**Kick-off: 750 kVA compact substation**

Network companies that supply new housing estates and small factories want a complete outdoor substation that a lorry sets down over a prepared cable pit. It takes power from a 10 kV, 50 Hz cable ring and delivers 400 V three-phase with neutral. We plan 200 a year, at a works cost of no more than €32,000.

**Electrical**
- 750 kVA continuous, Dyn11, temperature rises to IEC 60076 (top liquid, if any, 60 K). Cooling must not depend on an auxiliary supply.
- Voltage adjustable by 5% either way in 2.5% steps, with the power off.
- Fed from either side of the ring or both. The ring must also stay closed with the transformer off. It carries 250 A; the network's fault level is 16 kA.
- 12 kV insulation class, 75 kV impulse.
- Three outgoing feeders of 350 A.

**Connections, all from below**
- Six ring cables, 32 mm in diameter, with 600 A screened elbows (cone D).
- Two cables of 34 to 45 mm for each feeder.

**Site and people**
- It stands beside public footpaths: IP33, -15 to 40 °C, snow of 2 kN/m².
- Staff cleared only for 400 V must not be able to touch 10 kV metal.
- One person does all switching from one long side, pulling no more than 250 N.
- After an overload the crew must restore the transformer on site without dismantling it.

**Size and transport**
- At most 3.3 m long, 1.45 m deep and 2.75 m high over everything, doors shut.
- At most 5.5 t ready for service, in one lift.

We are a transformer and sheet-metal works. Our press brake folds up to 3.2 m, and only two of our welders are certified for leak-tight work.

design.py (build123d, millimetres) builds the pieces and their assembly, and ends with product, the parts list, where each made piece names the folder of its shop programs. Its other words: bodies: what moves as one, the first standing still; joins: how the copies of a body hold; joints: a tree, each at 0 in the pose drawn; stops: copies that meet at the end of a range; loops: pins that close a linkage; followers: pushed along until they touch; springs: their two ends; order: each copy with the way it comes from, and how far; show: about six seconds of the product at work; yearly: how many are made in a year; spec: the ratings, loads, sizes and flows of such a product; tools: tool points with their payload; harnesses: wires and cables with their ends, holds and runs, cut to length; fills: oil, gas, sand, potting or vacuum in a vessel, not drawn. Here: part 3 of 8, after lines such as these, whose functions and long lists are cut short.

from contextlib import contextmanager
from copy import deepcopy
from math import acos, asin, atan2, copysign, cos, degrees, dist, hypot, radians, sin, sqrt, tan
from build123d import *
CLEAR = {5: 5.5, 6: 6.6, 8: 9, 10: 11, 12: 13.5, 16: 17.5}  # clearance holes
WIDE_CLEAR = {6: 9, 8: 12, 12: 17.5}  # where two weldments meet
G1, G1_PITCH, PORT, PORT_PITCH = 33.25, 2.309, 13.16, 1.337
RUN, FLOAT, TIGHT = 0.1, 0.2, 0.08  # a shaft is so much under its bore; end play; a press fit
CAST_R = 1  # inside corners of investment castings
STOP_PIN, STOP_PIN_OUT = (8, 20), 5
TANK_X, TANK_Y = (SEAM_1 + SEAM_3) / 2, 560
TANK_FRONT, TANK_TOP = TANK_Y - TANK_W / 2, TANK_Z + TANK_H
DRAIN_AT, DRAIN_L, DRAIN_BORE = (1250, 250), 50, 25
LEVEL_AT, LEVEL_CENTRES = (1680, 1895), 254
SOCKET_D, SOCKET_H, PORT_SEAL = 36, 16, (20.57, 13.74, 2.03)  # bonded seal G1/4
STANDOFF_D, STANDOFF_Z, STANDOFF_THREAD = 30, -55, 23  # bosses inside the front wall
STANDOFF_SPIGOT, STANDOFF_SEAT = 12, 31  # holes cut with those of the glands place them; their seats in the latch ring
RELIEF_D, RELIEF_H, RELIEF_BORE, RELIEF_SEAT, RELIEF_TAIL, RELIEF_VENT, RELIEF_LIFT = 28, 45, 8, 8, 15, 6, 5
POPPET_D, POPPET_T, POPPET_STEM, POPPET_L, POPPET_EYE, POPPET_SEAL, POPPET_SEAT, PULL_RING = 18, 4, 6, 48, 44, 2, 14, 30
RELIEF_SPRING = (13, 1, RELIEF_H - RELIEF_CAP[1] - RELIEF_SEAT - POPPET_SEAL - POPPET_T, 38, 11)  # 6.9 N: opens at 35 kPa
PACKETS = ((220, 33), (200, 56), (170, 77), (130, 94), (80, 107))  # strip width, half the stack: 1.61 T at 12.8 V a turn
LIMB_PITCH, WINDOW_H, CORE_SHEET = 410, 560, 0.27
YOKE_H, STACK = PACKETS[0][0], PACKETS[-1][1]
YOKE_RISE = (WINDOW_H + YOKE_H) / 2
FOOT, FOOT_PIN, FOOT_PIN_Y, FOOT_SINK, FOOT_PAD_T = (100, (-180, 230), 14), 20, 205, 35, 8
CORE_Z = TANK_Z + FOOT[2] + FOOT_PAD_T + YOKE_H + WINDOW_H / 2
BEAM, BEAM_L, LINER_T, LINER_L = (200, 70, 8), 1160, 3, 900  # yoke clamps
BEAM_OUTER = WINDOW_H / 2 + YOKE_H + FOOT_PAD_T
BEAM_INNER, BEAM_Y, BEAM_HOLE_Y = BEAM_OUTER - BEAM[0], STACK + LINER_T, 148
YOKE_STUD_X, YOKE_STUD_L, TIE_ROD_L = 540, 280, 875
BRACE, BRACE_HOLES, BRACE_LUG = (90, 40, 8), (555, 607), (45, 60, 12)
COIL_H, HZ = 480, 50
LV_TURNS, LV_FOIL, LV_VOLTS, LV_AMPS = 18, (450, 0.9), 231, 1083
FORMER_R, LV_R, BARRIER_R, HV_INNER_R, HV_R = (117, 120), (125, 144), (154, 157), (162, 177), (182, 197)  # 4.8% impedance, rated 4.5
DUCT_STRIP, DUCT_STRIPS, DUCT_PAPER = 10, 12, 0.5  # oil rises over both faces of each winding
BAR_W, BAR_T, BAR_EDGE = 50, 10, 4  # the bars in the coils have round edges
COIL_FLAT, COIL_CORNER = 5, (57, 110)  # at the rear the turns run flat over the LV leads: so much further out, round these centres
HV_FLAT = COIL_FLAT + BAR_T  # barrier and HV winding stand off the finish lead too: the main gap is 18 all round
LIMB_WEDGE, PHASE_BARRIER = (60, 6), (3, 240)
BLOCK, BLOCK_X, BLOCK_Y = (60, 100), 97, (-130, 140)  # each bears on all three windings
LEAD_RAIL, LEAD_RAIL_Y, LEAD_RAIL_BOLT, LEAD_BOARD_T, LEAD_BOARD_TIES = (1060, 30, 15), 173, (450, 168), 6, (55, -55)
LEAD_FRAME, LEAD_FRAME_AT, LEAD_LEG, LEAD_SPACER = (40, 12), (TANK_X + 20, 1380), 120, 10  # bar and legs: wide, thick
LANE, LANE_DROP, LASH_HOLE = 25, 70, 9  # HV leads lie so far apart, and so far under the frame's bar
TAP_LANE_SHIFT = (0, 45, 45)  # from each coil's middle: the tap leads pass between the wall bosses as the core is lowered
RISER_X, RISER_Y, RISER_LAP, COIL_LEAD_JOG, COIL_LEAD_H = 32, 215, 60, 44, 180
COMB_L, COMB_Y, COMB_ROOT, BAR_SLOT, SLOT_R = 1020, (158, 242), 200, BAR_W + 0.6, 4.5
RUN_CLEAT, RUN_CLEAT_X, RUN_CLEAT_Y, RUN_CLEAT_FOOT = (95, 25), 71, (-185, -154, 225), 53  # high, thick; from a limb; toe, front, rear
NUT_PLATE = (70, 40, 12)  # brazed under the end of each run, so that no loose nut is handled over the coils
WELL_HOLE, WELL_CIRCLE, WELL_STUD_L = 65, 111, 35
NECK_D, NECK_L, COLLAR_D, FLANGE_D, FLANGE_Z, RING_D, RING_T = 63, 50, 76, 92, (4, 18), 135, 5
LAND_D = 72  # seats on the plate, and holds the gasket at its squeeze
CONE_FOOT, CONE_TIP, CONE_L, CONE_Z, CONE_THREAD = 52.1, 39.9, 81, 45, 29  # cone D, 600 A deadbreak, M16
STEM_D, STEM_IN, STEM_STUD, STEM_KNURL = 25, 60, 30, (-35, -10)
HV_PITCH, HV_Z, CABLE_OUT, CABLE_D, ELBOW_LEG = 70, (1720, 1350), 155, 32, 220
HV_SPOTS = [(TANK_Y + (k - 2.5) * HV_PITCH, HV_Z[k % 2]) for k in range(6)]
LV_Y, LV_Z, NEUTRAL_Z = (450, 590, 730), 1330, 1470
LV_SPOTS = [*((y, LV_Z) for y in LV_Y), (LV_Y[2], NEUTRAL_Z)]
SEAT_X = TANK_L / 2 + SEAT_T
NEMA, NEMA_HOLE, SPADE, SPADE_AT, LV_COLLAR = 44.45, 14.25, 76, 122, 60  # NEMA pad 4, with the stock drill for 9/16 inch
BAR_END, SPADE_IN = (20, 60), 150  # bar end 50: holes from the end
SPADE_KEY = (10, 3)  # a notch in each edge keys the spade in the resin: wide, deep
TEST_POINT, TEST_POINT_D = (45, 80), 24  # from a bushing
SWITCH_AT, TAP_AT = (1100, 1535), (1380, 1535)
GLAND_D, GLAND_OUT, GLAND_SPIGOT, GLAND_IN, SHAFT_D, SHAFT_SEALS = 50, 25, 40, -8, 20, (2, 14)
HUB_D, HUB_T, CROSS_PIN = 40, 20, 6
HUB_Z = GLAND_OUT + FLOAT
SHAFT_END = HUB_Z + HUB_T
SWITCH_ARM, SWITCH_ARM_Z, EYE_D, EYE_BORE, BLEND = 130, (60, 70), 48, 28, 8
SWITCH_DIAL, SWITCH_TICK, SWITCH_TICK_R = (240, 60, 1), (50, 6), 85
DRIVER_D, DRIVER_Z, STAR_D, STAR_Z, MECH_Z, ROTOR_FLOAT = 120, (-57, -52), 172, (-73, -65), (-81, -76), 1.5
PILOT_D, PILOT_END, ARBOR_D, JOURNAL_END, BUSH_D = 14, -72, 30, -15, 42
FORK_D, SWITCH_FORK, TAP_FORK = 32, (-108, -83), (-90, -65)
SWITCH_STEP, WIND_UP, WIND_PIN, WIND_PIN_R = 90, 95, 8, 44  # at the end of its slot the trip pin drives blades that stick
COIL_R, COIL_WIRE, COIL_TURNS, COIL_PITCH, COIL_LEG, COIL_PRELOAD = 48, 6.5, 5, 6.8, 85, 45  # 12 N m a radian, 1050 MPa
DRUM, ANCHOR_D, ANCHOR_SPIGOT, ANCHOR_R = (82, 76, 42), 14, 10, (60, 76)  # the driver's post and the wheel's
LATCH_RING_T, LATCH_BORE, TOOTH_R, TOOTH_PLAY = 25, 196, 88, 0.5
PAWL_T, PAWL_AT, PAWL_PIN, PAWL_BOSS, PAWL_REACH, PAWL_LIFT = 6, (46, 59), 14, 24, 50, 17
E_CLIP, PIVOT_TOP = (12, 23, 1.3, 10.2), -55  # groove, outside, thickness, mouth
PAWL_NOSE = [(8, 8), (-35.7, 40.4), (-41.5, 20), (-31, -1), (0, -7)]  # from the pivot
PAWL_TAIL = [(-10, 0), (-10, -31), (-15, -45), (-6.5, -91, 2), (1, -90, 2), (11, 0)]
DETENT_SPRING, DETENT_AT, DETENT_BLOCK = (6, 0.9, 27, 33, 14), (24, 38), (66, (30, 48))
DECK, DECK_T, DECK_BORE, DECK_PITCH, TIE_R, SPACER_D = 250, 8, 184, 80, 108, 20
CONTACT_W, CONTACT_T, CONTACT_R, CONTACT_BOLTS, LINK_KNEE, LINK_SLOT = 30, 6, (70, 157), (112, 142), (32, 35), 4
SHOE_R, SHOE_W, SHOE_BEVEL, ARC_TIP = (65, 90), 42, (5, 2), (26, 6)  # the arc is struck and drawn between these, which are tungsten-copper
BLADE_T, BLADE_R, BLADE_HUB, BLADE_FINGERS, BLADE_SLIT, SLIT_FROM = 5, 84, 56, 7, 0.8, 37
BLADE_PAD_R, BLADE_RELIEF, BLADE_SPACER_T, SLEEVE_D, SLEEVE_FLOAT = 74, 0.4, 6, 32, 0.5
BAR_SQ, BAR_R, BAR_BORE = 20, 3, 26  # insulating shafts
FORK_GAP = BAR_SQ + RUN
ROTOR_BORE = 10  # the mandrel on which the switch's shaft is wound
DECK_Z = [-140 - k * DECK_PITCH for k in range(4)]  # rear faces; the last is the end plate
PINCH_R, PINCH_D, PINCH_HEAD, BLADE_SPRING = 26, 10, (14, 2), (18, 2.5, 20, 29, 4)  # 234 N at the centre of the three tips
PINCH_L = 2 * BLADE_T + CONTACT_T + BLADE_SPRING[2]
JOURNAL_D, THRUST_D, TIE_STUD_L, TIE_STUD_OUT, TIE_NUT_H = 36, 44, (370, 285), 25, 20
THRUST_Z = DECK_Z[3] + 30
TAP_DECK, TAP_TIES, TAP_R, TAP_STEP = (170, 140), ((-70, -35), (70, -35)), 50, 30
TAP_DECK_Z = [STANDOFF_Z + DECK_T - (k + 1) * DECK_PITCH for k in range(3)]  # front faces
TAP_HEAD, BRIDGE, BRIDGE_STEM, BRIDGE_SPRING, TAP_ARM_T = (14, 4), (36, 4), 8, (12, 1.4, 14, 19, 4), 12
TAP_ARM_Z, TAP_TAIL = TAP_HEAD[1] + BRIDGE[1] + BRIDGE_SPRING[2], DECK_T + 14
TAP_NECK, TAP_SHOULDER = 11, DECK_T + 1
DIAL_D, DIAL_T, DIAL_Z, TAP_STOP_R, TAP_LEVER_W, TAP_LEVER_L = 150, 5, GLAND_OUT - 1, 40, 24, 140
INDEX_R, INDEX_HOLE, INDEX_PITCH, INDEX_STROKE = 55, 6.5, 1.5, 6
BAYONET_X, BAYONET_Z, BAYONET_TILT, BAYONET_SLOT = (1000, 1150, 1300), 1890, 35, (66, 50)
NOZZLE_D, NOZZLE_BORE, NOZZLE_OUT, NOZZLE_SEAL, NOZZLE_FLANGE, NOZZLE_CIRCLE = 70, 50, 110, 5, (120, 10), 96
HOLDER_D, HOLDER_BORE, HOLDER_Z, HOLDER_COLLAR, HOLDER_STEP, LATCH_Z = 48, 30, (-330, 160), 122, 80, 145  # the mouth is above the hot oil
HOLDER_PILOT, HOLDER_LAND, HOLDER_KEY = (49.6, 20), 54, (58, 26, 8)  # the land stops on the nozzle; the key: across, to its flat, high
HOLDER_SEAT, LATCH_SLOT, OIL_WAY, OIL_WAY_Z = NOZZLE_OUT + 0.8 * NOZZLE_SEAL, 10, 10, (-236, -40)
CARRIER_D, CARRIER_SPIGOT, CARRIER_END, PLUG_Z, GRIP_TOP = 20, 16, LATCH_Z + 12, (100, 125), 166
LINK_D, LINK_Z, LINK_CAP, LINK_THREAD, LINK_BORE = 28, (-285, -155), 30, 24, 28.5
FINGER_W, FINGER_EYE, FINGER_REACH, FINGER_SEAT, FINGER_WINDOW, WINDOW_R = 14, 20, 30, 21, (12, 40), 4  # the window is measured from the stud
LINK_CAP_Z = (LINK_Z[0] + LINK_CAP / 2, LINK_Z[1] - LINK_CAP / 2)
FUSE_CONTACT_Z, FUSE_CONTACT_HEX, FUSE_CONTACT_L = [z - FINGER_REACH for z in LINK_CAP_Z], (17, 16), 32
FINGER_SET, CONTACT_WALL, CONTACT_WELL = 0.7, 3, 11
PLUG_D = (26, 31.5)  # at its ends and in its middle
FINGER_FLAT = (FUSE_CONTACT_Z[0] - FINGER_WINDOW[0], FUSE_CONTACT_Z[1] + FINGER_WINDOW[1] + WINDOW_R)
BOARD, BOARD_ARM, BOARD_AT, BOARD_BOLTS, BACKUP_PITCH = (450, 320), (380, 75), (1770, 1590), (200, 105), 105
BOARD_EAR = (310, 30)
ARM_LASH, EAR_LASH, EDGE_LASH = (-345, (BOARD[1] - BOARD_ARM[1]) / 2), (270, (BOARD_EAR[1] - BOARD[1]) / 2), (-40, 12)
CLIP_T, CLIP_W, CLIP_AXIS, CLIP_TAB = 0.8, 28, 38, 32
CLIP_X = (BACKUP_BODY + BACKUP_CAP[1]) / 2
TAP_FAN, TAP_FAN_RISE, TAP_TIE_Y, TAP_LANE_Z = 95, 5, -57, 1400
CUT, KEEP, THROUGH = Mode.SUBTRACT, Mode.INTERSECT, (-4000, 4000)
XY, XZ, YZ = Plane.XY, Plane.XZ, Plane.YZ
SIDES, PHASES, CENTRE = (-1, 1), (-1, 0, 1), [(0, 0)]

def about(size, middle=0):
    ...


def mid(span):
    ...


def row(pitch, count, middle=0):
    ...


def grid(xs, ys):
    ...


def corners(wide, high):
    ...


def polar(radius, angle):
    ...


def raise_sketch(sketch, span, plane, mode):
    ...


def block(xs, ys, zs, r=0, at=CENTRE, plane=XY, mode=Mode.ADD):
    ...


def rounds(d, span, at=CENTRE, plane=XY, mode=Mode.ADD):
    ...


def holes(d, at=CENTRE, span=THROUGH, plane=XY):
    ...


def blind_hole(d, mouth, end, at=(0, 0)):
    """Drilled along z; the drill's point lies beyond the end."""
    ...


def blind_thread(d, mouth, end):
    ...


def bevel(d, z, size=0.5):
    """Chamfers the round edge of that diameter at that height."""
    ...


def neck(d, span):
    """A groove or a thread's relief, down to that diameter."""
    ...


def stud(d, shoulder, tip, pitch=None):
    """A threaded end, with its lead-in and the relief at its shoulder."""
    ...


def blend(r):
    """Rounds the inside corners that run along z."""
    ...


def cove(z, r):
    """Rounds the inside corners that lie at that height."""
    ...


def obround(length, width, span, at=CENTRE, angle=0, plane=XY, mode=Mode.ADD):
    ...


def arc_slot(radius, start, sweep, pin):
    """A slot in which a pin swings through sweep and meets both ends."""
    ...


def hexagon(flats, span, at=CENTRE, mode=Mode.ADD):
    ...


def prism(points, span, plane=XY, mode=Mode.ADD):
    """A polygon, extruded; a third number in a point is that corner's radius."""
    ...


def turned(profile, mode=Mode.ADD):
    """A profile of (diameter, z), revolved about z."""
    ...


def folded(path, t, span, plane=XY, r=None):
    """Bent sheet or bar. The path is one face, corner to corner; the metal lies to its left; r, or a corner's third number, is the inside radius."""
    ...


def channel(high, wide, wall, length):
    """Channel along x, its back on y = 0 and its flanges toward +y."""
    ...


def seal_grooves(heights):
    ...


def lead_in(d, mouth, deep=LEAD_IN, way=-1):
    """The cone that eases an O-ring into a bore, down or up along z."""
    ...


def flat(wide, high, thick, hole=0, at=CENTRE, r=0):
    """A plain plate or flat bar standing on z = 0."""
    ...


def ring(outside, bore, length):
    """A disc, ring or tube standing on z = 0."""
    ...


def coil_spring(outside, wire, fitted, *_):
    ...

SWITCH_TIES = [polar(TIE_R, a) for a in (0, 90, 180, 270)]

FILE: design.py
def make_relief_poppet():
    with BuildPart() as poppet:
        rounds(POPPET_D, (0, POPPET_T))
        rounds(POPPET_STEM + 4, (0, POPPET_T + RELIEF_SPRING[2] - RELIEF_LIFT))
        rounds(POPPET_STEM - RUN, (0, POPPET_L))
        bevel(POPPET_STEM - RUN, POPPET_L)
        holes(3, [(0, POPPET_EYE)], plane=YZ)
    return poppet.part


def make_relief_seal():
    return ring(POPPET_D, POPPET_SEAT, POPPET_SEAL)


def make_relief_spring():
    return coil_spring(*RELIEF_SPRING)


def make_pull_ring():
    with BuildPart() as loop:
        Torus(PULL_RING / 2, 1)
    return loop.part


def make_port_seal():
    return ring(*PORT_SEAL)


def dial_gauge(d, stem):
    with BuildPart() as gauge:
        rounds(PORT, (-12, 0))
        rounds(8, (-stem, 0))
        hexagon(22, (0, 20))
        rounds(d, (20, 48))
        holes(d - 8, span=(44, 48))
        obround(0.45 * d, 3, (44, 45), [polar(0.12 * d, 120)], 120)
        with Locations((0, 0, 44)), PolarLocations(0.38 * d, 11, -45, 270, endpoint=True):
            Box(0.08 * d, 1, 1, mode=CUT)
    return gauge.part


def make_thermometer():
    return dial_gauge(100, 70)


def make_pressure_gauge():
    return dial_gauge(80, 14)


def make_oil_level_gauge():
    bolts = grid([0], about(LEVEL_CENTRES))
    with BuildPart() as gauge:
        block(about(35), about(LEVEL_CENTRES + 32), (0, 17), 8)
        block(about(17), about(LEVEL_CENTRES - 26), (15, 17), mode=CUT)
        rounds(12, (-21, 0), bolts)
        hexagon(18, (17, 22), bolts)
    return gauge.part


VALVE_L, VALVE_THREAD, VALVE_BALL = 74, 16, 35


def make_drain_valve():
    with BuildPart() as body:
        hexagon(40, about(VALVE_L))
        rounds(17, (-38, 0), plane=XZ)
        holes(DRAIN_BORE)
        for side in SIDES:
            holes(G1, span=(side * (VALVE_L / 2 - VALVE_THREAD), side * VALVE_L))
        holes(VALVE_BALL + 0.3, span=about(30.2), plane=XZ)
        holes(10.2, span=(-38, 0), plane=XZ)
    return body.part


def make_drain_lever():
    with BuildPart() as lever:  # drawn shut; the ball is a plug
        rounds(VALVE_BALL, about(30), plane=XZ)
        holes(DRAIN_BORE, plane=YZ)
        rounds(10, (-48, -14), plane=XZ)
        obround(125, 20, (-42, -38.2), [(52.5, 0)], plane=XZ)
    return lever.part


def make_screw_plug():
    with BuildPart() as plug:
        rounds(G1, (-VALVE_THREAD, 0))
        rounds(40, (0, 6.5))
        hexagon(17, (-4, 6.5), mode=CUT)
    return plug.part


# ---------------------------------------------------------------- pieces: core and coils
def stacked(outline):
    """Stepped packets of mitred strip; outline gives one sheet from half its width."""
    with BuildPart() as stack:
        for width, half in PACKETS:
            prism(outline(width / 2), (-half, half))
    return stack.part


def make_core_yoke():
    return stacked(lambda w: [(-LIMB_PITCH - w, -w), (LIMB_PITCH + w, -w), (LIMB_PITCH - w, w), (w, w), (0, 0), (-w, w), (w - LIMB_PITCH, w)])


def make_outer_limb():
    return stacked(lambda w: [(w, -YOKE_RISE - w), (w, YOKE_RISE + w), (-w, YOKE_RISE - w), (-w, w - YOKE_RISE)])


def make_centre_limb():
    return stacked(lambda w: [(0, -YOKE_RISE), (w, w - YOKE_RISE), (w, YOKE_RISE - w), (0, YOKE_RISE), (-w, YOKE_RISE - w), (-w, w - YOKE_RISE)])


def yoke_clamp(side, xs):
    """side is -1 for the lower clamp and 1 for the upper; xs are the holes in the flange away from the coils."""
    y = BEAM_HOLE_Y - BEAM_Y
    with BuildPart() as clamp:
        channel(*BEAM, BEAM_L)
        holes(CLEAR[16], grid(about(2 * YOKE_STUD_X), [side * (YOKE_RISE - mid((BEAM_INNER, BEAM_OUTER)))]), plane=XZ)
        holes(CLEAR[16], grid(about(LIMB_PITCH), [y]), THROUGH if side > 0 else (0, BEAM[0]))
        holes(CLEAR[12], grid(xs, [y]), (0, side * BEAM[0]))
        if side > 0:
            holes(8, grid(about(2 * LEAD_RAIL_BOLT[0]), [LEAD_RAIL_BOLT[1] - BEAM_Y]))
            holes(8, grid([s * x for s in SIDES for x in row(LIMB_PITCH, 3, RUN_CLEAT_X)], [LEAD_RAIL_BOLT[1] - BEAM_Y]), (0, BEAM[0]))
    return clamp.part


def make_lower_yoke_clamp():
    return yoke_clamp(-1, about(2 * LIMB_PITCH))


def make_upper_yoke_clamp():
    return yoke_clamp(1, about(2 * BRACE_HOLES[0]))


def make_clamp_liner():
    return flat(LINER_L, PACKETS[-1][0], LINER_T)


def make_core_foot():
    """The countersink leads the locating pin in and clears its weld."""
    with BuildPart() as foot:
        block(about(FOOT[0]), FOOT[1], (0, FOOT[2]))
        holes(12, grid([0], about(2 * BEAM_HOLE_Y)))
        with Locations(Plane((0, FOOT_PIN_Y, 0), z_dir=(0, 0, -1))):
            CounterSinkHole((FOOT_PIN + 1) / 2, FOOT_SINK / 2, counter_sink_angle=90)
    return foot.part


def make_foot_pad():
    return flat(FOOT[0], 2 * STACK, FOOT_PAD_T)


def make_core_brace():
    return flat(*BRACE, CLEAR[12], grid(about(BRACE_HOLES[1] - BRACE_HOLES[0]), [0]))


COIL_X, DROP_X = row(LIMB_PITCH, 3), row(LIMB_PITCH / 2, 6)  # the coils; the start and finish of each winding
TAP_LANE_X = [x + shift for x, shift in zip(COIL_X, TAP_LANE_SHIFT)]


def make_lead_rail():
    return flat(*LEAD_RAIL, CLEAR[8], grid(about(2 * LEAD_RAIL_BOLT[0]), [LEAD_RAIL_Y - LEAD_RAIL_BOLT[1]]))


def make_lead_board():
    """Screens the yoke clamp from the upright HV leads, which are lashed to it."""
    return flat(BEAM_L, BEAM[0], LEAD_BOARD_T, LASH_HOLE, grid([u for x in TAP_LANE_X + DROP_X for u in about(LANE, x)], LEAD_BOARD_TIES), 10)


def make_lead_frame():
    """The three line leads are lashed across its legs."""
    wide, thick = LEAD_FRAME
    with BuildPart() as frame:
        block((DROP_X[0], DROP_X[-1]), about(wide), (0, thick))
        block(about(wide), (-LEAD_LEG, wide / 2), (0, thick), 10, grid(DROP_X, [0]))
        blend(10)
        holes(CLEAR[10], grid(COIL_X, [0]))
        holes(LASH_HOLE, grid(DROP_X, row(LANE, 4, -LANE_DROP)))
    return frame.part


def make_lead_spacer():
    return ring(SPACER_D, CLEAR[10], LEAD_SPACER)


def make_coil_block():
    return flat(*BLOCK, BEAM_INNER - COIL_H / 2)


def coil_outline(radius, drawn_out, mode=Mode.ADD):
    """A circle, drawn out at the rear to a flat over the LV leads."""
    (x, y), top = COIL_CORNER, radius + drawn_out
    angle = degrees(atan2(y, x) - acos((y - drawn_out) / hypot(x, y)))
    apex = x + (top - y) * tan(radians(90 - angle) / 2)
    with BuildSketch() as outline:
        with BuildLine():
            CenterArc((0, 0), radius, 180 - angle, 180 + 2 * angle)
            FilletPolyline(polar(radius, angle), (apex, top), (-apex, top), polar(radius, 180 - angle), radius=top - y)
        make_face()
    raise_sketch(outline.sketch, (0, COIL_H), XY, mode)


def coil(radii, drawn_out=HV_FLAT):
    with BuildPart() as winding:  # turns, paper and end fill are drawn as one ring
        coil_outline(radii[1], drawn_out)
        coil_outline(radii[0], drawn_out, CUT)
    return winding.part


def duct_strips(radius, drawn_out=HV_FLAT):
    """Spacers, out to the next layer; they come glued on paper as a mat, and are drawn in one with it."""
    with BuildSketch() as strips:
        with PolarLocations(radius, DUCT_STRIPS):
            Rectangle(radius / 2, DUCT_STRIP)
    extrude(strips.sketch, COIL_H)
    coil_outline(radius - RUN, drawn_out, KEEP)


def make_coil_former():
    with BuildPart() as former:
        duct_strips(LV_R[0], COIL_FLAT)
        rounds(2 * FORMER_R[1], (0, COIL_H))
        holes(2 * FORMER_R[0])
    return former.part


def make_lv_winding():
    """Copper foil, wound with a paper interleaf."""
    return coil(LV_R, COIL_FLAT)


def make_coil_barrier():
    """A cylinder with a duct on each side."""
    cylinder = coil(BARRIER_R)
    with BuildPart() as barrier:
        duct_strips(HV_INNER_R[0])
        coil_outline(LV_R[1] + RUN, COIL_FLAT, CUT)
        add(cylinder)
    return barrier.part


def make_hv_inner_winding():
    """Layers of paper-covered strip, from the start to the taps."""
    return coil(HV_INNER_R)


def make_duct_mat():
    with BuildPart() as mat:
        duct_strips(HV_R[0])
        coil_outline(HV_INNER_R[1] + RUN + DUCT_PAPER, HV_FLAT)
        coil_outline(HV_INNER_R[1] + RUN, HV_FLAT, CUT)
    return mat.part


def make_hv_winding():
    """The outer half, from the taps to the finish."""
    return coil(HV_R)


def make_limb_wedge():
    """Planed to fit, and driven between limb and former."""
    return flat(*LIMB_WEDGE, COIL_H)


def make_phase_barrier():
    return flat(PHASE_BARRIER[1], WINDOW_H, PHASE_BARRIER[0])


def coil_lead(foot, edge):
    """Welded across the whole width of the LV foil, then out under the yoke clamp and up behind it; z = 0 is the coil's top."""
    jog = COIL_LEAD_JOG - BAR_T
    with BuildPart() as bar:
        folded([(foot, -mid((COIL_H, LV_FOIL[0]))), (foot, jog), (RISER_Y, jog), (RISER_Y, COIL_LEAD_H)], BAR_T, about(BAR_W), YZ)
        if edge:
            ends = bar.edges().group_by(Axis.Z)
            fillet(bar.edges().filter_by(YZ) - ends[0] - ends[-1], edge)
    return bar.part


def make_coil_lead(edge=BAR_EDGE):
    """Inside the first turn."""
    return coil_lead(LV_R[0] + COIL_FLAT, edge)


def make_finish_lead(edge=BAR_EDGE):
    """Outside the last turn."""
    return coil_lead(LV_R[1] + HV_FLAT, edge)


def make_lead_comb():
    """Holds the upright LV bars against the fault's force."""
    with BuildPart() as comb:
        block(about(COMB_L), COMB_Y, (0, LEAD_RAIL[2]))
        block(about(BAR_SLOT), (COMB_ROOT, 2 * COMB_ROOT), THROUGH, SLOT_R, grid([u for x in COIL_X for u in about(2 * RISER_X, x)], [0]), mode=CUT)
        holes(CLEAR[8], grid(about(2 * LEAD_RAIL_BOLT[0]), LEAD_RAIL_BOLT[1:]))
    return comb.part


def make_run_cleat():
    """Stands across both upper clamps, with a slot for each phase's run."""
    (high, thick), (toe, front, rear) = RUN_CLEAT, RUN_CLEAT_Y
    with BuildPart() as cleat:
        prism([(toe, 0), (rear, 0), (rear, high), (front, high), (front, RUN_CLEAT_FOOT, SLOT_R), (toe, RUN_CLEAT_FOOT)], about(thick))
        block(about(BAR_SLOT), (RUN_CLEAT_FOOT, 2 * high), THROUGH, SLOT_R, [(y - TANK_Y, 0) for y in LV_Y], mode=CUT)
        holes(CLEAR[10], grid(about(2 * LEAD_RAIL_BOLT[1]), [0]), plane=XZ)
    return cleat.part


RISER_Z = COIL_H / 2 + COIL_LEAD_H - RISER_LAP


def riser_top(z):
    return z + BAR_T / 2 - CORE_Z - RISER_Z


def riser(y, z):
    """Up from a coil lead, and forward over the run at y, z."""
    top, reach = riser_top(z), y - BAR_W / 2 - TANK_Y - RISER_Y - BAR_T / 2
    with BuildPart() as bar:
        folded([(BAR_T / 2, 0), (BAR_T / 2, top), (reach, top)], BAR_T, about(BAR_W), YZ)
    return bar.part


def make_riser_a():
    return riser(*LV_SPOTS[0])


def make_riser_b():
    return riser(*LV_SPOTS[1])


def make_riser_c():
    return riser(*LV_SPOTS[2])


def make_neutral_riser():
    return riser(*LV_SPOTS[3])


def make_star_riser():
    return flat(BAR_W, BAR_T, riser_top(NEUTRAL_Z))


RUN_END = SEAT_X - SPADE_IN + sum(BAR_END)


def lv_run(start):
    """A flexible, from the riser at start to the inner end of a bushing, which is the origin."""
    with BuildPart() as bar:
        block((start - BAR_W / 2 - RUN_END, 0), about(BAR_W), (0, BAR_T))
        holes(CLEAR[12], [(-x, 0) for x in BAR_END])
    return bar.part


def make_run_a():
    return lv_run(-LIMB_PITCH - RISER_X)


def make_run_b():
    return lv_run(-RISER_X)


def make_run_c():
    return lv_run(LIMB_PITCH - RISER_X)


def make_neutral_run():
    return lv_run(LIMB_PITCH + RISER_X)


def make_run_nut_plate():
    return flat(*NUT_PLATE, 12, grid(about(BAR_END[1] - BAR_END[0]), [0]))


def make_star_bar():
    return flat(2 * LIMB_PITCH + BAR_W, BAR_W, BAR_T)


# ---------------------------------------------------------------- pieces: bushings
WELL_STUDS = [polar(WELL_CIRCLE / 2, a) for a in (90, 210, 330)]
BUSHING_FOOT = [(NECK_D - 3, -NECK_L), (NECK_D, 0), (LAND_D, 0), (LAND_D, FLANGE_Z[0]), *grid([FLANGE_D], FLANGE_Z), (COLLAR_D, FLANGE_Z[1])]
CONE_END = CONE_Z + CONE_L


def make_hv_bushing():
    with BuildPart() as body:  # cone D
        turned([(STEM_D, -NECK_L), *BUSHING_FOOT, (COLLAR_D, CONE_Z), (CONE_FOOT, CONE_Z), (CONE_TIP, CONE_END), (STEM_D, CONE_END)])
    return body.part


def make_hv_stem():
    """A knurl holds it in the resin against the elbow's torque."""
    with BuildPart() as stem:
        rounds(STEM_D, (-STEM_IN, CONE_END))
        stud(12, -STEM_IN, -STEM_IN - STEM_STUD)
        blind_thread(16, CONE_END, CONE_END - CONE_THREAD)
    return stem.part


def make_lv_bushing():
    spade = make_lv_spade()
    with BuildPart() as body:
        turned([(0, -NECK_L), *BUSHING_FOOT, (COLLAR_D - 6, LV_COLLAR), (0, LV_COLLAR)])
        add(spade, mode=CUT)
    return body.part


def make_lv_spade():
    with BuildPart() as spade:  # NEMA pad 4 outside, oversize holes for bar end 50 inside
        block(about(BAR_W), (-SPADE_IN, SPADE_AT), about(BAR_T), plane=XZ)
        block(about(SPADE), about(SPADE, SPADE_AT), about(BAR_T), 6, plane=XZ)
        block(about(2 * SPADE_KEY[1]), about(SPADE_KEY[0], mid(FLANGE_Z)), THROUGH, 2, grid(about(BAR_W), [0]), XZ, CUT)
        holes(NEMA_HOLE, grid(about(NEMA), about(NEMA, SPADE_AT)), plane=XZ)
        holes(WIDE_CLEAR[12], [(0, x - SPADE_IN) for x in BAR_END], plane=XZ)
    return spade.part


def make_bushing_gasket():
    return ring(FLANGE_D, LAND_D + 1, FLANGE_Z[0] + 1)


def make_bushing_clamp():
    with BuildPart() as clamp:
        rounds(RING_D, (0, RING_T))
        holes(COLLAR_D + 1)
        holes(CLEAR[10], WELL_STUDS)
    return clamp.part


def make_cable_elbow():
    with BuildPart() as elbow:
        turned([(CONE_FOOT, CONE_Z), (70, CONE_Z), (70, 230), (50, 250), (0, 250), (0, CONE_END), (CONE_TIP, CONE_END)])
        rounds(50, (0, ELBOW_LEG), [(0, CABLE_OUT)], XZ)
        rounds(16, (CONE_END - 25, CONE_END))
        rounds(TEST_POINT_D, (-TEST_POINT[0], -30), [(0, TEST_POINT[1])], XZ)
    return elbow.part


# ---------------------------------------------------------------- pieces: load switch
HANDLE_PIN_Z, THRUST_PIN_Z = HUB_Z + HUB_T / 2, THRUST_Z - 10
CONTACT_ANGLES = (135, 225, 45, 315)  # source A, source B, transformer; the fourth is dead, and only keeps an idle arm parted
BLADE_ARMS, BLADE_ANGLE = row(SWITCH_STEP, 3), CONTACT_ANGLES[0]

BLADE_SLITS = row(CONTACT_W / BLADE_FINGERS, BLADE_FINGERS - 1)


def make_shaft_gland():
    with BuildPart() as gland:
        rounds(GLAND_D, (0, GLAND_OUT))
        rounds(GLAND_SPIGOT, (GLAND_IN, 0))
        bevel(GLAND_SPIGOT, GLAND_IN, 1)
        holes(SHAFT_D)
        lead_in(SHAFT_D, GLAND_IN, way=1)  # the shaft comes from inside the tank
        bevel(SHAFT_D, GLAND_OUT, 1)
    return gland.part


def gland_shaft(end):
    rounds(SHAFT_D - RUN, (end, SHAFT_END))
    bevel(SHAFT_D - RUN, SHAFT_END, 1)
    seal_grooves(SHAFT_SEALS)
    holes(CROSS_PIN, [(0, HANDLE_PIN_Z)], plane=YZ)


def fork(prongs, top, closed=False):
    """Takes an insulating shaft; closed, it is a square socket."""
    rounds(FORK_D - RUN, (prongs[0], top))
    bevel(FORK_D - RUN, prongs[0], 1)
    block(about(FORK_GAP), about(FORK_GAP) if closed else THROUGH, prongs, BAR_R if closed else 0, mode=CUT)
    holes(CROSS_PIN, [(0, mid(prongs))], plane=YZ)


def make_switch_shaft():
    with BuildPart() as shaft:
        gland_shaft(DRIVER_Z[0])
        rounds(ARBOR_D, (DRIVER_Z[1], GLAND_IN - FLOAT))
        rounds(PILOT_D - RUN, (PILOT_END, DRIVER_Z[0]))
        bevel(PILOT_D - RUN, PILOT_END, 1)
    return shaft.part


def make_switch_handle():
    """An arm with an eye for the hook stick."""
    with BuildPart() as handle:
        rounds(HUB_D, SWITCH_ARM_Z)
        block(about(TAP_LEVER_W), (0, SWITCH_ARM), SWITCH_ARM_Z)
        rounds(EYE_D, SWITCH_ARM_Z, [(0, SWITCH_ARM)])
        blend(BLEND)
        rounds(HUB_D, (0, SWITCH_ARM_Z[0]))
        holes(EYE_BORE, [(0, SWITCH_ARM)])
        holes(SHAFT_D)
        holes(CROSS_PIN, [(0, HUB_T / 2)], plane=YZ)
    return handle.part


def make_switch_dial():
    """The handle lies over a tick at each position: both sources, source A, source B, and the ring through with the transformer off."""
    with BuildPart() as dial:
        rounds(SWITCH_DIAL[0], (0, SWITCH_DIAL[2]))
        holes(SWITCH_DIAL[1])
        for angle in range(0, 360, 90):
            obround(*SWITCH_TICK, THROUGH, [polar(SWITCH_TICK_R, angle)], angle, mode=CUT)
    return dial.part


PAWL_PIVOTS, DETENT_SEATS = [grid(about(2 * x), [y]) for x, y in (PAWL_AT, DETENT_AT)]
LEG_X = (ANCHOR_D + COIL_WIRE) / 2
COIL_ENDS = list(zip(about(2 * LEG_X), about(COIL_TURNS * COIL_PITCH, mid((DRIVER_Z[1], GLAND_IN)))))


def make_switch_driver():
    with BuildPart() as disc:
        rounds(DRIVER_D, DRIVER_Z)
        rounds(ANCHOR_D + 2, DRIVER_Z, [(0, -ANCHOR_R[0])])
        blend(BLEND)
        holes(SHAFT_D)
        holes(WIND_PIN, [(0, -WIND_PIN_R)])
        holes(ANCHOR_SPIGOT, [(0, -ANCHOR_R[0])])
    return disc.part


def make_spring_drum():
    return ring(*DRUM)


def make_trip_pin():
    return make_pin(WIND_PIN - RUN, DRIVER_Z[1] - STAR_Z[0])


def spring_post(disc):
    """Stands on a disc, and is plug-welded in it."""
    with BuildPart() as post:
        rounds(ANCHOR_D, (0, GLAND_IN - disc[1]))
        rounds(ANCHOR_SPIGOT - RUN, (disc[0] - disc[1], 0))
        bevel(ANCHOR_SPIGOT - RUN, disc[0] - disc[1])
    return post.part


def make_spring_anchor():
    return spring_post(DRIVER_Z)


def make_rotor_anchor():
    return spring_post(STAR_Z)


def make_switch_spring():
    """Torsion spring, its coils drawn as a ring. Its crossed legs pinch both anchors, so that it is wound up whichever way they part."""
    with BuildPart() as spring:
        rounds(2 * COIL_R + COIL_PITCH, (COIL_ENDS[0][1] - COIL_PITCH / 2, COIL_ENDS[1][1] + COIL_PITCH / 2))
        holes(2 * COIL_R - COIL_PITCH)
        for x, z in COIL_ENDS:
            with BuildLine() as leg:
                knee = TangentArc((0, -COIL_R, z), (x, -COIL_R - LEG_X, z), tangent=(x, 0, 0))
                Line(knee @ 1, (x, -COIL_LEG, z))
            with BuildSketch(Plane(knee @ 0, z_dir=(x, 0, 0))) as wire:
                Circle(COIL_WIRE / 2)
            sweep(wire.sketch, leg.line)
    return spring.part


def make_star_wheel():
    """Carries the pawls."""
    with BuildPart() as wheel:
        rounds(STAR_D, STAR_Z)
        holes(ARBOR_D)
        holes(ANCHOR_SPIGOT, [(0, -ANCHOR_R[1])])
        holes(PAWL_PIN, PAWL_PIVOTS)
        arc_slot(WIND_PIN_R, -90 - WIND_UP, 2 * WIND_UP, WIND_PIN - RUN)
    return wheel.part


CLIP_Z = STAR_Z[1] + PAWL_T + FLOAT
CLIP_GROOVE = (CLIP_Z, CLIP_Z + E_CLIP[2] + RUN / 2)


def make_pawl_pivot():
    with BuildPart() as pivot:
        rounds(PAWL_PIN - RUN, (STAR_Z[0], PIVOT_TOP))
        bevel(PAWL_PIN - RUN, PIVOT_TOP)
        neck(E_CLIP[0], CLIP_GROOVE)
    return pivot.part


def make_pawl_clip():
    groove, outside, thick, mouth = E_CLIP
    with BuildPart() as clip:
        rounds(outside, (0, thick))
        holes(groove)
        block((0, outside), about(mouth), THROUGH, mode=CUT)
    return clip.part


def spring_notch(at, way):
    block(about(DETENT_SPRING[0] + 2 * FLOAT), (0, way * DETENT_SPRING[2] / 2), THROUGH, at=at, mode=CUT)


def make_switch_pawl():
    """Its nose is struck from the pivot, so that no load lifts it; the trip pin runs up its tail. The second is turned over."""
    with BuildPart() as pawl:
        prism(PAWL_NOSE, about(PAWL_T))
        rounds(2 * PAWL_REACH, THROUGH, mode=KEEP)
        spring_notch([(DETENT_AT[0] - PAWL_AT[0], DETENT_AT[1] + DETENT_SPRING[2] - PAWL_AT[1])], -1)
        prism(PAWL_TAIL, about(PAWL_T))
        rounds(PAWL_BOSS, about(PAWL_T))
        holes(PAWL_PIN)
    return pawl.part


def make_latch_ring():
    """A tooth for each position. The gland centres the switch; the tank's four bosses enter this ring's face with play, and take the blow."""
    top = MECH_Z[1] + LATCH_RING_T
    with BuildPart() as tooth:
        block(about(PAWL_AT[0]), (PAWL_AT[1], TIE_R), (MECH_Z[1], top))
        holes(2 * TOOTH_R)
        holes(2 * (PAWL_REACH + TOOTH_PLAY), PAWL_PIVOTS)
    with BuildPart() as latch:
        rounds(DECK, (MECH_Z[1], top))
        holes(LATCH_BORE)
        with PolarLocations(0, 360 // SWITCH_STEP):
            add(tooth.part)
        holes(CLEAR[10], SWITCH_TIES)
        holes(STANDOFF_SEAT, SWITCH_TIES, (STANDOFF_Z, top))
    return latch.part


def make_star_hub():
    top = DRIVER_Z[0] - ROTOR_FLOAT
    with BuildPart() as hub:
        rounds(ARBOR_D - RUN, (STAR_Z[0], top))
        bevel(ARBOR_D - RUN, top, 1)
        rounds(HUB_D, (MECH_Z[1] + ROTOR_FLOAT, STAR_Z[0]))
        fork(SWITCH_FORK, STAR_Z[0], closed=True)
        blind_hole(PILOT_D, top, PILOT_END - 2)
    return hub.part


def make_mechanism_plate():
    with BuildPart() as plate:
        rounds(DECK, MECH_Z)
        holes(BUSH_D)
        holes(CLEAR[10], SWITCH_TIES)
    return plate.part


def make_hub_bush():
    with BuildPart() as bush:
        rounds(BUSH_D + TIGHT, (0, MECH_Z[1] - MECH_Z[0]))
        bevel(BUSH_D + TIGHT, 0)
        holes(FORK_D + TIGHT)  # it closes to size as it is pressed in
    return bush.part


def make_detent_block():
    """Seats the springs of the pawls."""
    with BuildPart() as seat:
        block(about(DETENT_BLOCK[0]), DETENT_BLOCK[1], (0, PAWL_T))
        spring_notch(DETENT_SEATS, 1)
    return seat.part


def make_detent_spring():
    return coil_spring(*DETENT_SPRING)


def make_front_spacer():
    return ring(SPACER_D, CLEAR[10], MECH_Z[0] - DECK_Z[0] - DECK_T)


def make_deck_spacer():
    return ring(SPACER_D, CLEAR[10], DECK_PITCH - DECK_T)


def make_switch_deck():
    with BuildPart() as deck:
        block(about(DECK), about(DECK), (0, DECK_T), 10)
        holes(DECK_BORE)
        holes(CLEAR[10], SWITCH_TIES + [polar(r, a) for r in CONTACT_BOLTS for a in CONTACT_ANGLES])
    return deck.part


def make_switch_end_plate():
    with BuildPart() as plate:
        for angle in (0, 90):
            obround(DECK + 20, 2 * CONTACT_W, (0, DECK_T), angle=angle)
        blend(BLEND)
        holes(JOURNAL_D)
        holes(CLEAR[10], SWITCH_TIES)
    return plate.part


def make_fixed_contact():
    with BuildPart() as contact:
        block(CONTACT_R, about(CONTACT_W), (-CONTACT_T, 0))
        holes(CLEAR[10], grid(CONTACT_BOLTS, [0]))
    return contact.part


def make_arcing_shoe():
    """A U round the end of a fixed contact; its bevelled flanks lead the fingers on."""
    (wide, deep), edge = SHOE_BEVEL, SHOE_W / 2
    flank = [(edge - wide, -CONTACT_T), (edge, deep - CONTACT_T), (edge, -deep), (edge - wide, 0)]
    with BuildPart() as shoe:
        prism(flank + [(-y, z) for y, z in flank[::-1]], SHOE_R, YZ)
        block(SHOE_R, about(SHOE_W), THROUGH, 2, mode=KEEP)
        block(CONTACT_R, about(CONTACT_W), THROUGH, mode=CUT)
    return shoe.part


def ring_link(k):
    """A flexible from the inner end of HV bushing k, which is the origin, to the outer bolt of its contact.

    Its foils are loose round the bend, and each palm has a slot: it takes up 2 each way between the two walls.
    """
    (y, z), (u, v) = HV_SPOTS[k], polar(CONTACT_BOLTS[1], CONTACT_ANGLES[k % 2])
    x, y, z = SWITCH_AT[0] + u - TANK_X + SEAT_X - STEM_IN, TANK_FRONT - DECK_Z[k // 2] + CONTACT_T - y, SWITCH_AT[1] + v - z
    way = [(0, 0), (y + LINK_KNEE[0], z - copysign(LINK_KNEE[1], z)), (y + LINK_KNEE[0], z)]
    with BuildPart() as link:
        folded([(0, y + LINK_KNEE[0]), (0, y), (x, y)], CONTACT_T, about(CONTACT_W, z), r=1.5 * CONTACT_T)
        rounds(CONTACT_W, (-y - CONTACT_T, -y), [(x, z)], XZ)
        for a, b in zip(way, way[1:]):
            obround(dist(a, b) + CONTACT_W, CONTACT_W, (0, CONTACT_T), [tuple(map(mid, zip(a, b)))], degrees(atan2(b[1] - a[1], b[0] - a[0])), YZ)
        obround(CLEAR[12] + LINK_SLOT, CLEAR[12], (0, CONTACT_T), angle=90, plane=YZ, mode=CUT)
        obround(CLEAR[10] + LINK_SLOT, CLEAR[10], THROUGH, [(x, z)], plane=XZ, mode=CUT)
    return link.part


def make_ring_link_a1():
    return ring_link(0)


def make_ring_link_a2():
    return ring_link(1)


def make_ring_link_b1():
    return ring_link(2)


def make_ring_link_b2():
    return ring_link(3)


def make_ring_link_c1():
    return ring_link(4)


def make_ring_link_c2():
    return ring_link(5)


def square_hole(angle=0):
    block(about(BAR_SQ + FLOAT), about(BAR_SQ + FLOAT), THROUGH, BAR_R, plane=XY.rotated((0, 0, angle)), mode=CUT)


def blade_blank():
    with BuildPart() as blank:
        rounds(BLADE_HUB, (0, BLADE_T))
        for angle in BLADE_ARMS:
            block((0, BLADE_R), about(CONTACT_W), (0, BLADE_T), plane=XY.rotated((0, 0, angle)))
        blend(BAR_R)
        square_hole(BLADE_ANGLE)
        holes(PINCH_D + FLOAT, [(PINCH_R, 0)])
    return blank.part


def make_switch_blade():
    """A T of three arms, which joins three of the four contacts; a pair floats on the shaft, the second turned over.

    Each arm is slit into fingers, and the inner face is relieved so that only their ends bear.
    """
    blank = blade_blank()
    with BuildPart() as blade:
        add(blank)
        holes(2 * BLADE_PAD_R, span=(0, BLADE_RELIEF))
        for angle in BLADE_ARMS:
            block((SLIT_FROM, 2 * BLADE_R), about(BLADE_SLIT), THROUGH, at=grid([0], BLADE_SLITS), plane=XY.rotated((0, 0, angle)), mode=CUT)
    return blade.part


def make_arcing_tip():
    """Stands beside an arm's last finger, level with its end: whichever way the pair turns, one meets a shoe first and one leaves last."""
    with BuildPart() as tip:
        block((-ARC_TIP[0], 0), (0, ARC_TIP[1]), (0, BLADE_T))
        chamfer(tip.edges().group_by(Axis.Z)[0], 1)
    return tip.part


def make_blade_spacer():
    """Keeps a pair of blades parted between the contacts; on them it is free by 0.8."""
    with BuildPart() as spacer:
        obround(BLADE_HUB + PINCH_R / 2, BLADE_HUB, (-BLADE_SPACER_T, 0), [(PINCH_R / 4, 0)])
        square_hole(BLADE_ANGLE)
        holes(PINCH_D + FLOAT, [(PINCH_R, 0)])
    return spacer.part


def make_pinch_pin():
    """Passes through a pair of blades; the nut, home on its shoulder, sets the spring's length."""
    with BuildPart() as pin:
        rounds(PINCH_HEAD[0], (0, PINCH_HEAD[1]))
        rounds(PINCH_D - RUN, (-PINCH_L, 0))
        stud(8, -PINCH_L, -PINCH_L - 10)
    return pin.part


def insulating_shaft(prongs, end, pins, bore=0):
    with BuildPart() as shaft:
        block(about(BAR_SQ), about(BAR_SQ), (end, prongs[1]), BAR_R)
        if bore:
            holes(bore)
        holes(CROSS_PIN, grid([0], [mid(prongs), *pins]), plane=YZ)
    return shaft.part


def make_rotor_shaft():
    """Its glass is wound at 45 degrees both ways: it takes the blades' blow in torsion at each stop."""
    return insulating_shaft(SWITCH_FORK, DECK_Z[3], [THRUST_PIN_Z], ROTOR_BORE)


def make_front_sleeve():
    return ring(SLEEVE_D, BAR_BORE, SWITCH_FORK[0] - DECK_Z[0] - BLADE_T - SLEEVE_FLOAT)


def make_phase_sleeve():
    return ring(SLEEVE_D, BAR_BORE, DECK_PITCH - CONTACT_T - 2 * BLADE_T - SLEEVE_FLOAT)


def make_rear_sleeve():
    return ring(SLEEVE_D, BAR_BORE, DECK_Z[2] - CONTACT_T - BLADE_T - THRUST_Z - SLEEVE_FLOAT)


def make_blade_spring():
    return coil_spring(*BLADE_SPRING)


def make_thrust_collar():
    with BuildPart() as collar:
        rounds(THRUST_D, (DECK_Z[3] + DECK_T + ROTOR_FLOAT, THRUST_Z))
        rounds(JOURNAL_D - FLOAT, (DECK_Z[3], THRUST_Z))
        bevel(JOURNAL_D - FLOAT, DECK_Z[3], 1)
        square_hole()
        holes(CROSS_PIN, [(0, THRUST_PIN_Z)], plane=YZ)
    return collar.part


# ---------------------------------------------------------------- pieces: tap changer
TAP_STUDS = [polar(TAP_R, a) for a in row(TAP_STEP, 6, 90)]
TAP_STOPS = [polar(TAP_STOP_R, 90 + side * (2 * TAP_STEP + degrees(asin((TAP_LEVER_W + STOP_PIN[0]) / 2 / TAP_STOP_R)))) for side in SIDES]


def make_tap_shaft():
    with BuildPart() as shaft:
        gland_shaft(JOURNAL_END)
        fork(TAP_FORK, GLAND_IN - FLOAT)
    return shaft.part


def make_tap_rod():
    return insulating_shaft(TAP_FORK, TAP_DECK_Z[2] - 2 * DECK_T, [z + TAP_ARM_Z + TAP_ARM_T / 2 for z in TAP_DECK_Z])


def make_tap_deck():
    with BuildPart() as deck:
        block(about(TAP_DECK[0]), about(TAP_DECK[1]), (-DECK_T, 0), 10)
        holes(BAR_BORE)
        holes(CLEAR[10], TAP_TIES)
        holes(TAP_NECK, TAP_STUDS)
        holes(LASH_HOLE, grid(about(TAP_DECK[0] - 2 * EDGE_LASH[1]), [TAP_TIE_Y]))
    return deck.part


def make_tap_stud():
    """Its knurled neck is pressed into the deck and stands proud behind it, so that the nut clamps the lug on brass."""
    with BuildPart() as contact:
        rounds(TAP_HEAD[0], (0, TAP_HEAD[1]))
        bevel(*TAP_HEAD, 1)
        rounds(TAP_NECK + TIGHT, (-TAP_SHOULDER, 0))
        bevel(TAP_NECK + TIGHT, -TAP_SHOULDER, 0.3)
        stud(6, -TAP_SHOULDER, -TAP_TAIL)
    return contact.part


def make_tap_bridge():
    with BuildPart() as bridge_piece:
        rounds(BRIDGE[0], (0, BRIDGE[1]))
        chamfer(bridge_piece.edges().group_by(Axis.Z)[0], 1)
        rounds(BRIDGE_STEM - RUN, (0, BRIDGE[1] + BRIDGE_SPRING[2] + TAP_ARM_T + 2))
        chamfer(bridge_piece.edges().group_by(Axis.Z)[-1], 0.5)
    return bridge_piece.part


def make_bridge_spring():
    return coil_spring(*BRIDGE_SPRING)


def make_tap_arm():
    with BuildPart() as arm:
        obround(TAP_R + HUB_D, HUB_D, (0, TAP_ARM_T), [(0, TAP_R / 2)], 90)
        square_hole()
        holes(BRIDGE_STEM, [(0, TAP_R)])
        holes(CROSS_PIN, [(0, TAP_ARM_T / 2)], plane=YZ)
    return arm.part


def make_tap_dial():
    with BuildPart() as dial:
        rounds(DIAL_D, (-DIAL_T, 0))
        holes(GLAND_D + RUN)
        holes(INDEX_HOLE, [polar(INDEX_R, a) for a in row(TAP_STEP, 5, 90)])
        holes(STOP_PIN[0], TAP_STOPS)
    return dial.part


def make_tap_handle():
    with BuildPart() as handle:
        rounds(HUB_D, (0, HUB_T))
        obround(TAP_LEVER_L, TAP_LEVER_W, (0, HUB_T), angle=90)
        blend(BLEND)
        holes(SHAFT_D)
        holes(12, [(0, INDEX_R)])
        holes(CROSS_PIN, [(0, HUB_T / 2)], plane=YZ)
    return handle.part


def make_index_body():
    with BuildPart() as body:
        rounds(12, (-20, 0))
        hexagon(14, (0, 7))
        holes(6.06)
    return body.part


def make_index_plunger():
    with BuildPart() as plunger:
        turned([(0, -26), (5, -26), (6, -25.5), (6, 7), (15, 7), (15, 17), (25, 22), (23, 28), (0, 31)])
    return plunger.part


# ---------------------------------------------------------------- pieces: fuses
NOZZLE_BOLTS = [polar(NOZZLE_CIRCLE / 2, a) for a in (90, 210, 330)]


def make_fuse_nozzle():
    with BuildPart() as nozzle:
        rounds(NOZZLE_D, (-NOZZLE_D, NOZZLE_OUT))
        holes(NOZZLE_BORE)
        split(bisect_by=XY.rotated((BAYONET_TILT, 0, 0)))
    return nozzle.part


def make_nozzle_flange():
    with BuildPart() as flange:
        rounds(NOZZLE_FLANGE[0], (-NOZZLE_FLANGE[1], 0))
        holes(NOZZLE_D + FLOAT)
        holes(8, NOZZLE_BOLTS)
    return flange.part


def make_holder_gasket():
    return ring(NOZZLE_D - 2, HOLDER_LAND + 1, NOZZLE_SEAL)


def make_holder_clamp():
    """The flat in its bore aims the holder's studs, and keeps it from turning with the carrier."""
    across, side, _ = HOLDER_KEY
    with BuildPart() as clamp:
        rounds(NOZZLE_FLANGE[0], (0, RING_T))
        holes(across + 2 * FLOAT)
        block((side + FLOAT, NOZZLE_D / 2), about(across), (0, RING_T))
        holes(CLEAR[8], NOZZLE_BOLTS)
    return clamp.part


def latch_way():
    """An L that runs out at both ends: the pin goes down one leg, and turns in under the other's upper flank."""
    stop, flank, r = -CROSS_PIN / 2, LATCH_Z + (CROSS_PIN + FLOAT) / 2, LATCH_SLOT / 2 - 0.5
    mouth, side = HOLDER_Z[1] + LATCH_SLOT, HOLDER_D / 2 + LATCH_SLOT
    return [(stop, mouth, r), (stop, flank - LATCH_SLOT, r), (side, flank - LATCH_SLOT, r),
            (side, flank, r), (stop + LATCH_SLOT, flank, r), (stop + LATCH_SLOT, mouth, r)]


def make_fuse_holder():
    """A tube into the oil; its mouth has two bayonet slots, a quarter turn long, and its side a flat with a window for each finger."""
    top, studs = HOLDER_Z[1], grid([0], FUSE_CONTACT_Z)
    with BuildPart() as holder:
        rounds(HOLDER_D, HOLDER_Z)
        rounds(HOLDER_KEY[0], (HOLDER_COLLAR, HOLDER_COLLAR + HOLDER_KEY[2]))
        block((HOLDER_KEY[1], HOLDER_D), THROUGH, THROUGH, mode=CUT)
        rounds(HOLDER_PILOT[0], (NOZZLE_OUT - HOLDER_PILOT[1], NOZZLE_OUT))
        rounds(HOLDER_LAND, (NOZZLE_OUT, HOLDER_SEAT))
        rounds(NOZZLE_D - 2, (HOLDER_SEAT, HOLDER_COLLAR))
        holes(LINK_BORE)
        holes(HOLDER_BORE, span=(HOLDER_STEP, top))
        bevel(HOLDER_BORE, top, 1.5)
        for angle in (0, 180):
            prism(latch_way(), (-HOLDER_D, CROSS_PIN / 2), XZ.rotated((0, 0, angle)), CUT)
        block((FINGER_SEAT, HOLDER_D), THROUGH, FINGER_FLAT, mode=CUT)
        block(about(FINGER_W + 2), FINGER_WINDOW, (0, HOLDER_D), WINDOW_R, studs, YZ, CUT)
        holes(CLEAR[6], studs, (0, HOLDER_D), YZ)
        holes(CONTACT_WELL, studs, (-HOLDER_D, FINGER_SEAT - CONTACT_WALL), YZ)  # screw and key come through the far wall
        holes(OIL_WAY, grid([0], OIL_WAY_Z), plane=XZ)
    return holder.part


def make_fuse_contact():
    flats, high = FUSE_CONTACT_HEX
    with BuildPart() as contact:
        hexagon(flats, (0, high))
        stud(8, high, FUSE_CONTACT_L)
        blind_thread(6, 0, 10)
    return contact.part


def make_contact_finger():
    """Clamped under its stud. The knee is drawn a little into the cartridge's cap, and leads it on from either side."""
    knee = LINK_D / 2 - FINGER_SEAT - FINGER_SET
    with BuildPart() as finger:
        folded([(0, 0), (FINGER_WINDOW[0] + 2, 0), (FINGER_REACH, knee), (FINGER_REACH + 6, knee + 3)], CLIP_T, about(FINGER_W), YZ, 2)
        rounds(FINGER_EYE, (0, CLIP_T))
        holes(CLEAR[6])
    return finger.part


def make_fuse_carrier():
    with BuildPart() as carrier:
        rounds(CARRIER_D, (LINK_Z[1], HOLDER_STEP))
        stud(12, LINK_Z[1], LINK_Z[1] - LINK_THREAD)
        rounds(HOLDER_BORE - FLOAT, (HOLDER_STEP, PLUG_Z[0]))
        rounds(CARRIER_SPIGOT - RUN, (0, CARRIER_END))
        bevel(CARRIER_SPIGOT - RUN, CARRIER_END, 1)
        holes(CROSS_PIN, [(0, LATCH_Z)], plane=YZ)
    return carrier.part


def make_fuse_plug():
    """A rubber barrel, drawn free: the holder squeezes its wall by an eighth."""
    long, bore = PLUG_Z[1] - PLUG_Z[0], CARRIER_SPIGOT - RUN
    with BuildPart() as plug:
        turned([(bore, 0), (PLUG_D[0], 0), (PLUG_D[1], long / 2), (PLUG_D[0], long), (bore, long), (bore - 0.5, long / 2)])
    return plug.part


def make_fuse_grip():
    eye = [(0, GRIP_TOP + EYE_D / 2 - 5)]
    with BuildPart() as grip:
        rounds(HOLDER_BORE - 1, (PLUG_Z[1], GRIP_TOP))
        rounds(EYE_D, about(10), eye, XZ)
        cove(GRIP_TOP, CAST_R)
        holes(EYE_BORE, eye, plane=XZ)
        blind_hole(CARRIER_SPIGOT, PLUG_Z[1], CARRIER_END + 1)
        holes(CROSS_PIN, [(0, LATCH_Z)], plane=YZ)
    return grip.part


def make_fuse_link():
    with BuildPart() as link:
        for z in LINK_CAP_Z:
            rounds(LINK_D, about(LINK_CAP, z))
        chamfer(link.edges().filter_by(GeomType.CIRCLE), 1.5)
        rounds(LINK_D - 3, LINK_Z)
        holes(12, span=(LINK_Z[1] - LINK_THREAD - 2, 0))
    return link.part


def make_fuse_board():
    with BuildPart() as board:
        block(about(BOARD[0]), about(BOARD[1]), (-DECK_T, 0), 10)
        block((-BOARD_ARM[0], 0), (BOARD[1] / 2 - BOARD_ARM[1], BOARD[1] / 2), (-DECK_T, 0), 10)  # carries the leads from the bayonets
        block((0, BOARD_EAR[0]), about(BOARD_EAR[1], EAR_LASH[1]), (-DECK_T, 0), 10)  # and those to the windings
        blend(10)
        holes(LASH_HOLE, grid(ARM_LASH[:1], about(LANE, ARM_LASH[1])) + grid(row(LANE, 3, EAR_LASH[0] - LANE / 2), EAR_LASH[1:]))
        holes(LASH_HOLE, [(EDGE_LASH[0], EDGE_LASH[1] - BOARD[1] / 2)])
        holes(CLEAR[10], corners(*BOARD_BOLTS))
        holes(CLEAR[8], grid((*about(2 * CLIP_X), *about(2 * (CLIP_X + CLIP_TAB))), row(BACKUP_PITCH, 3)))
    return board.part
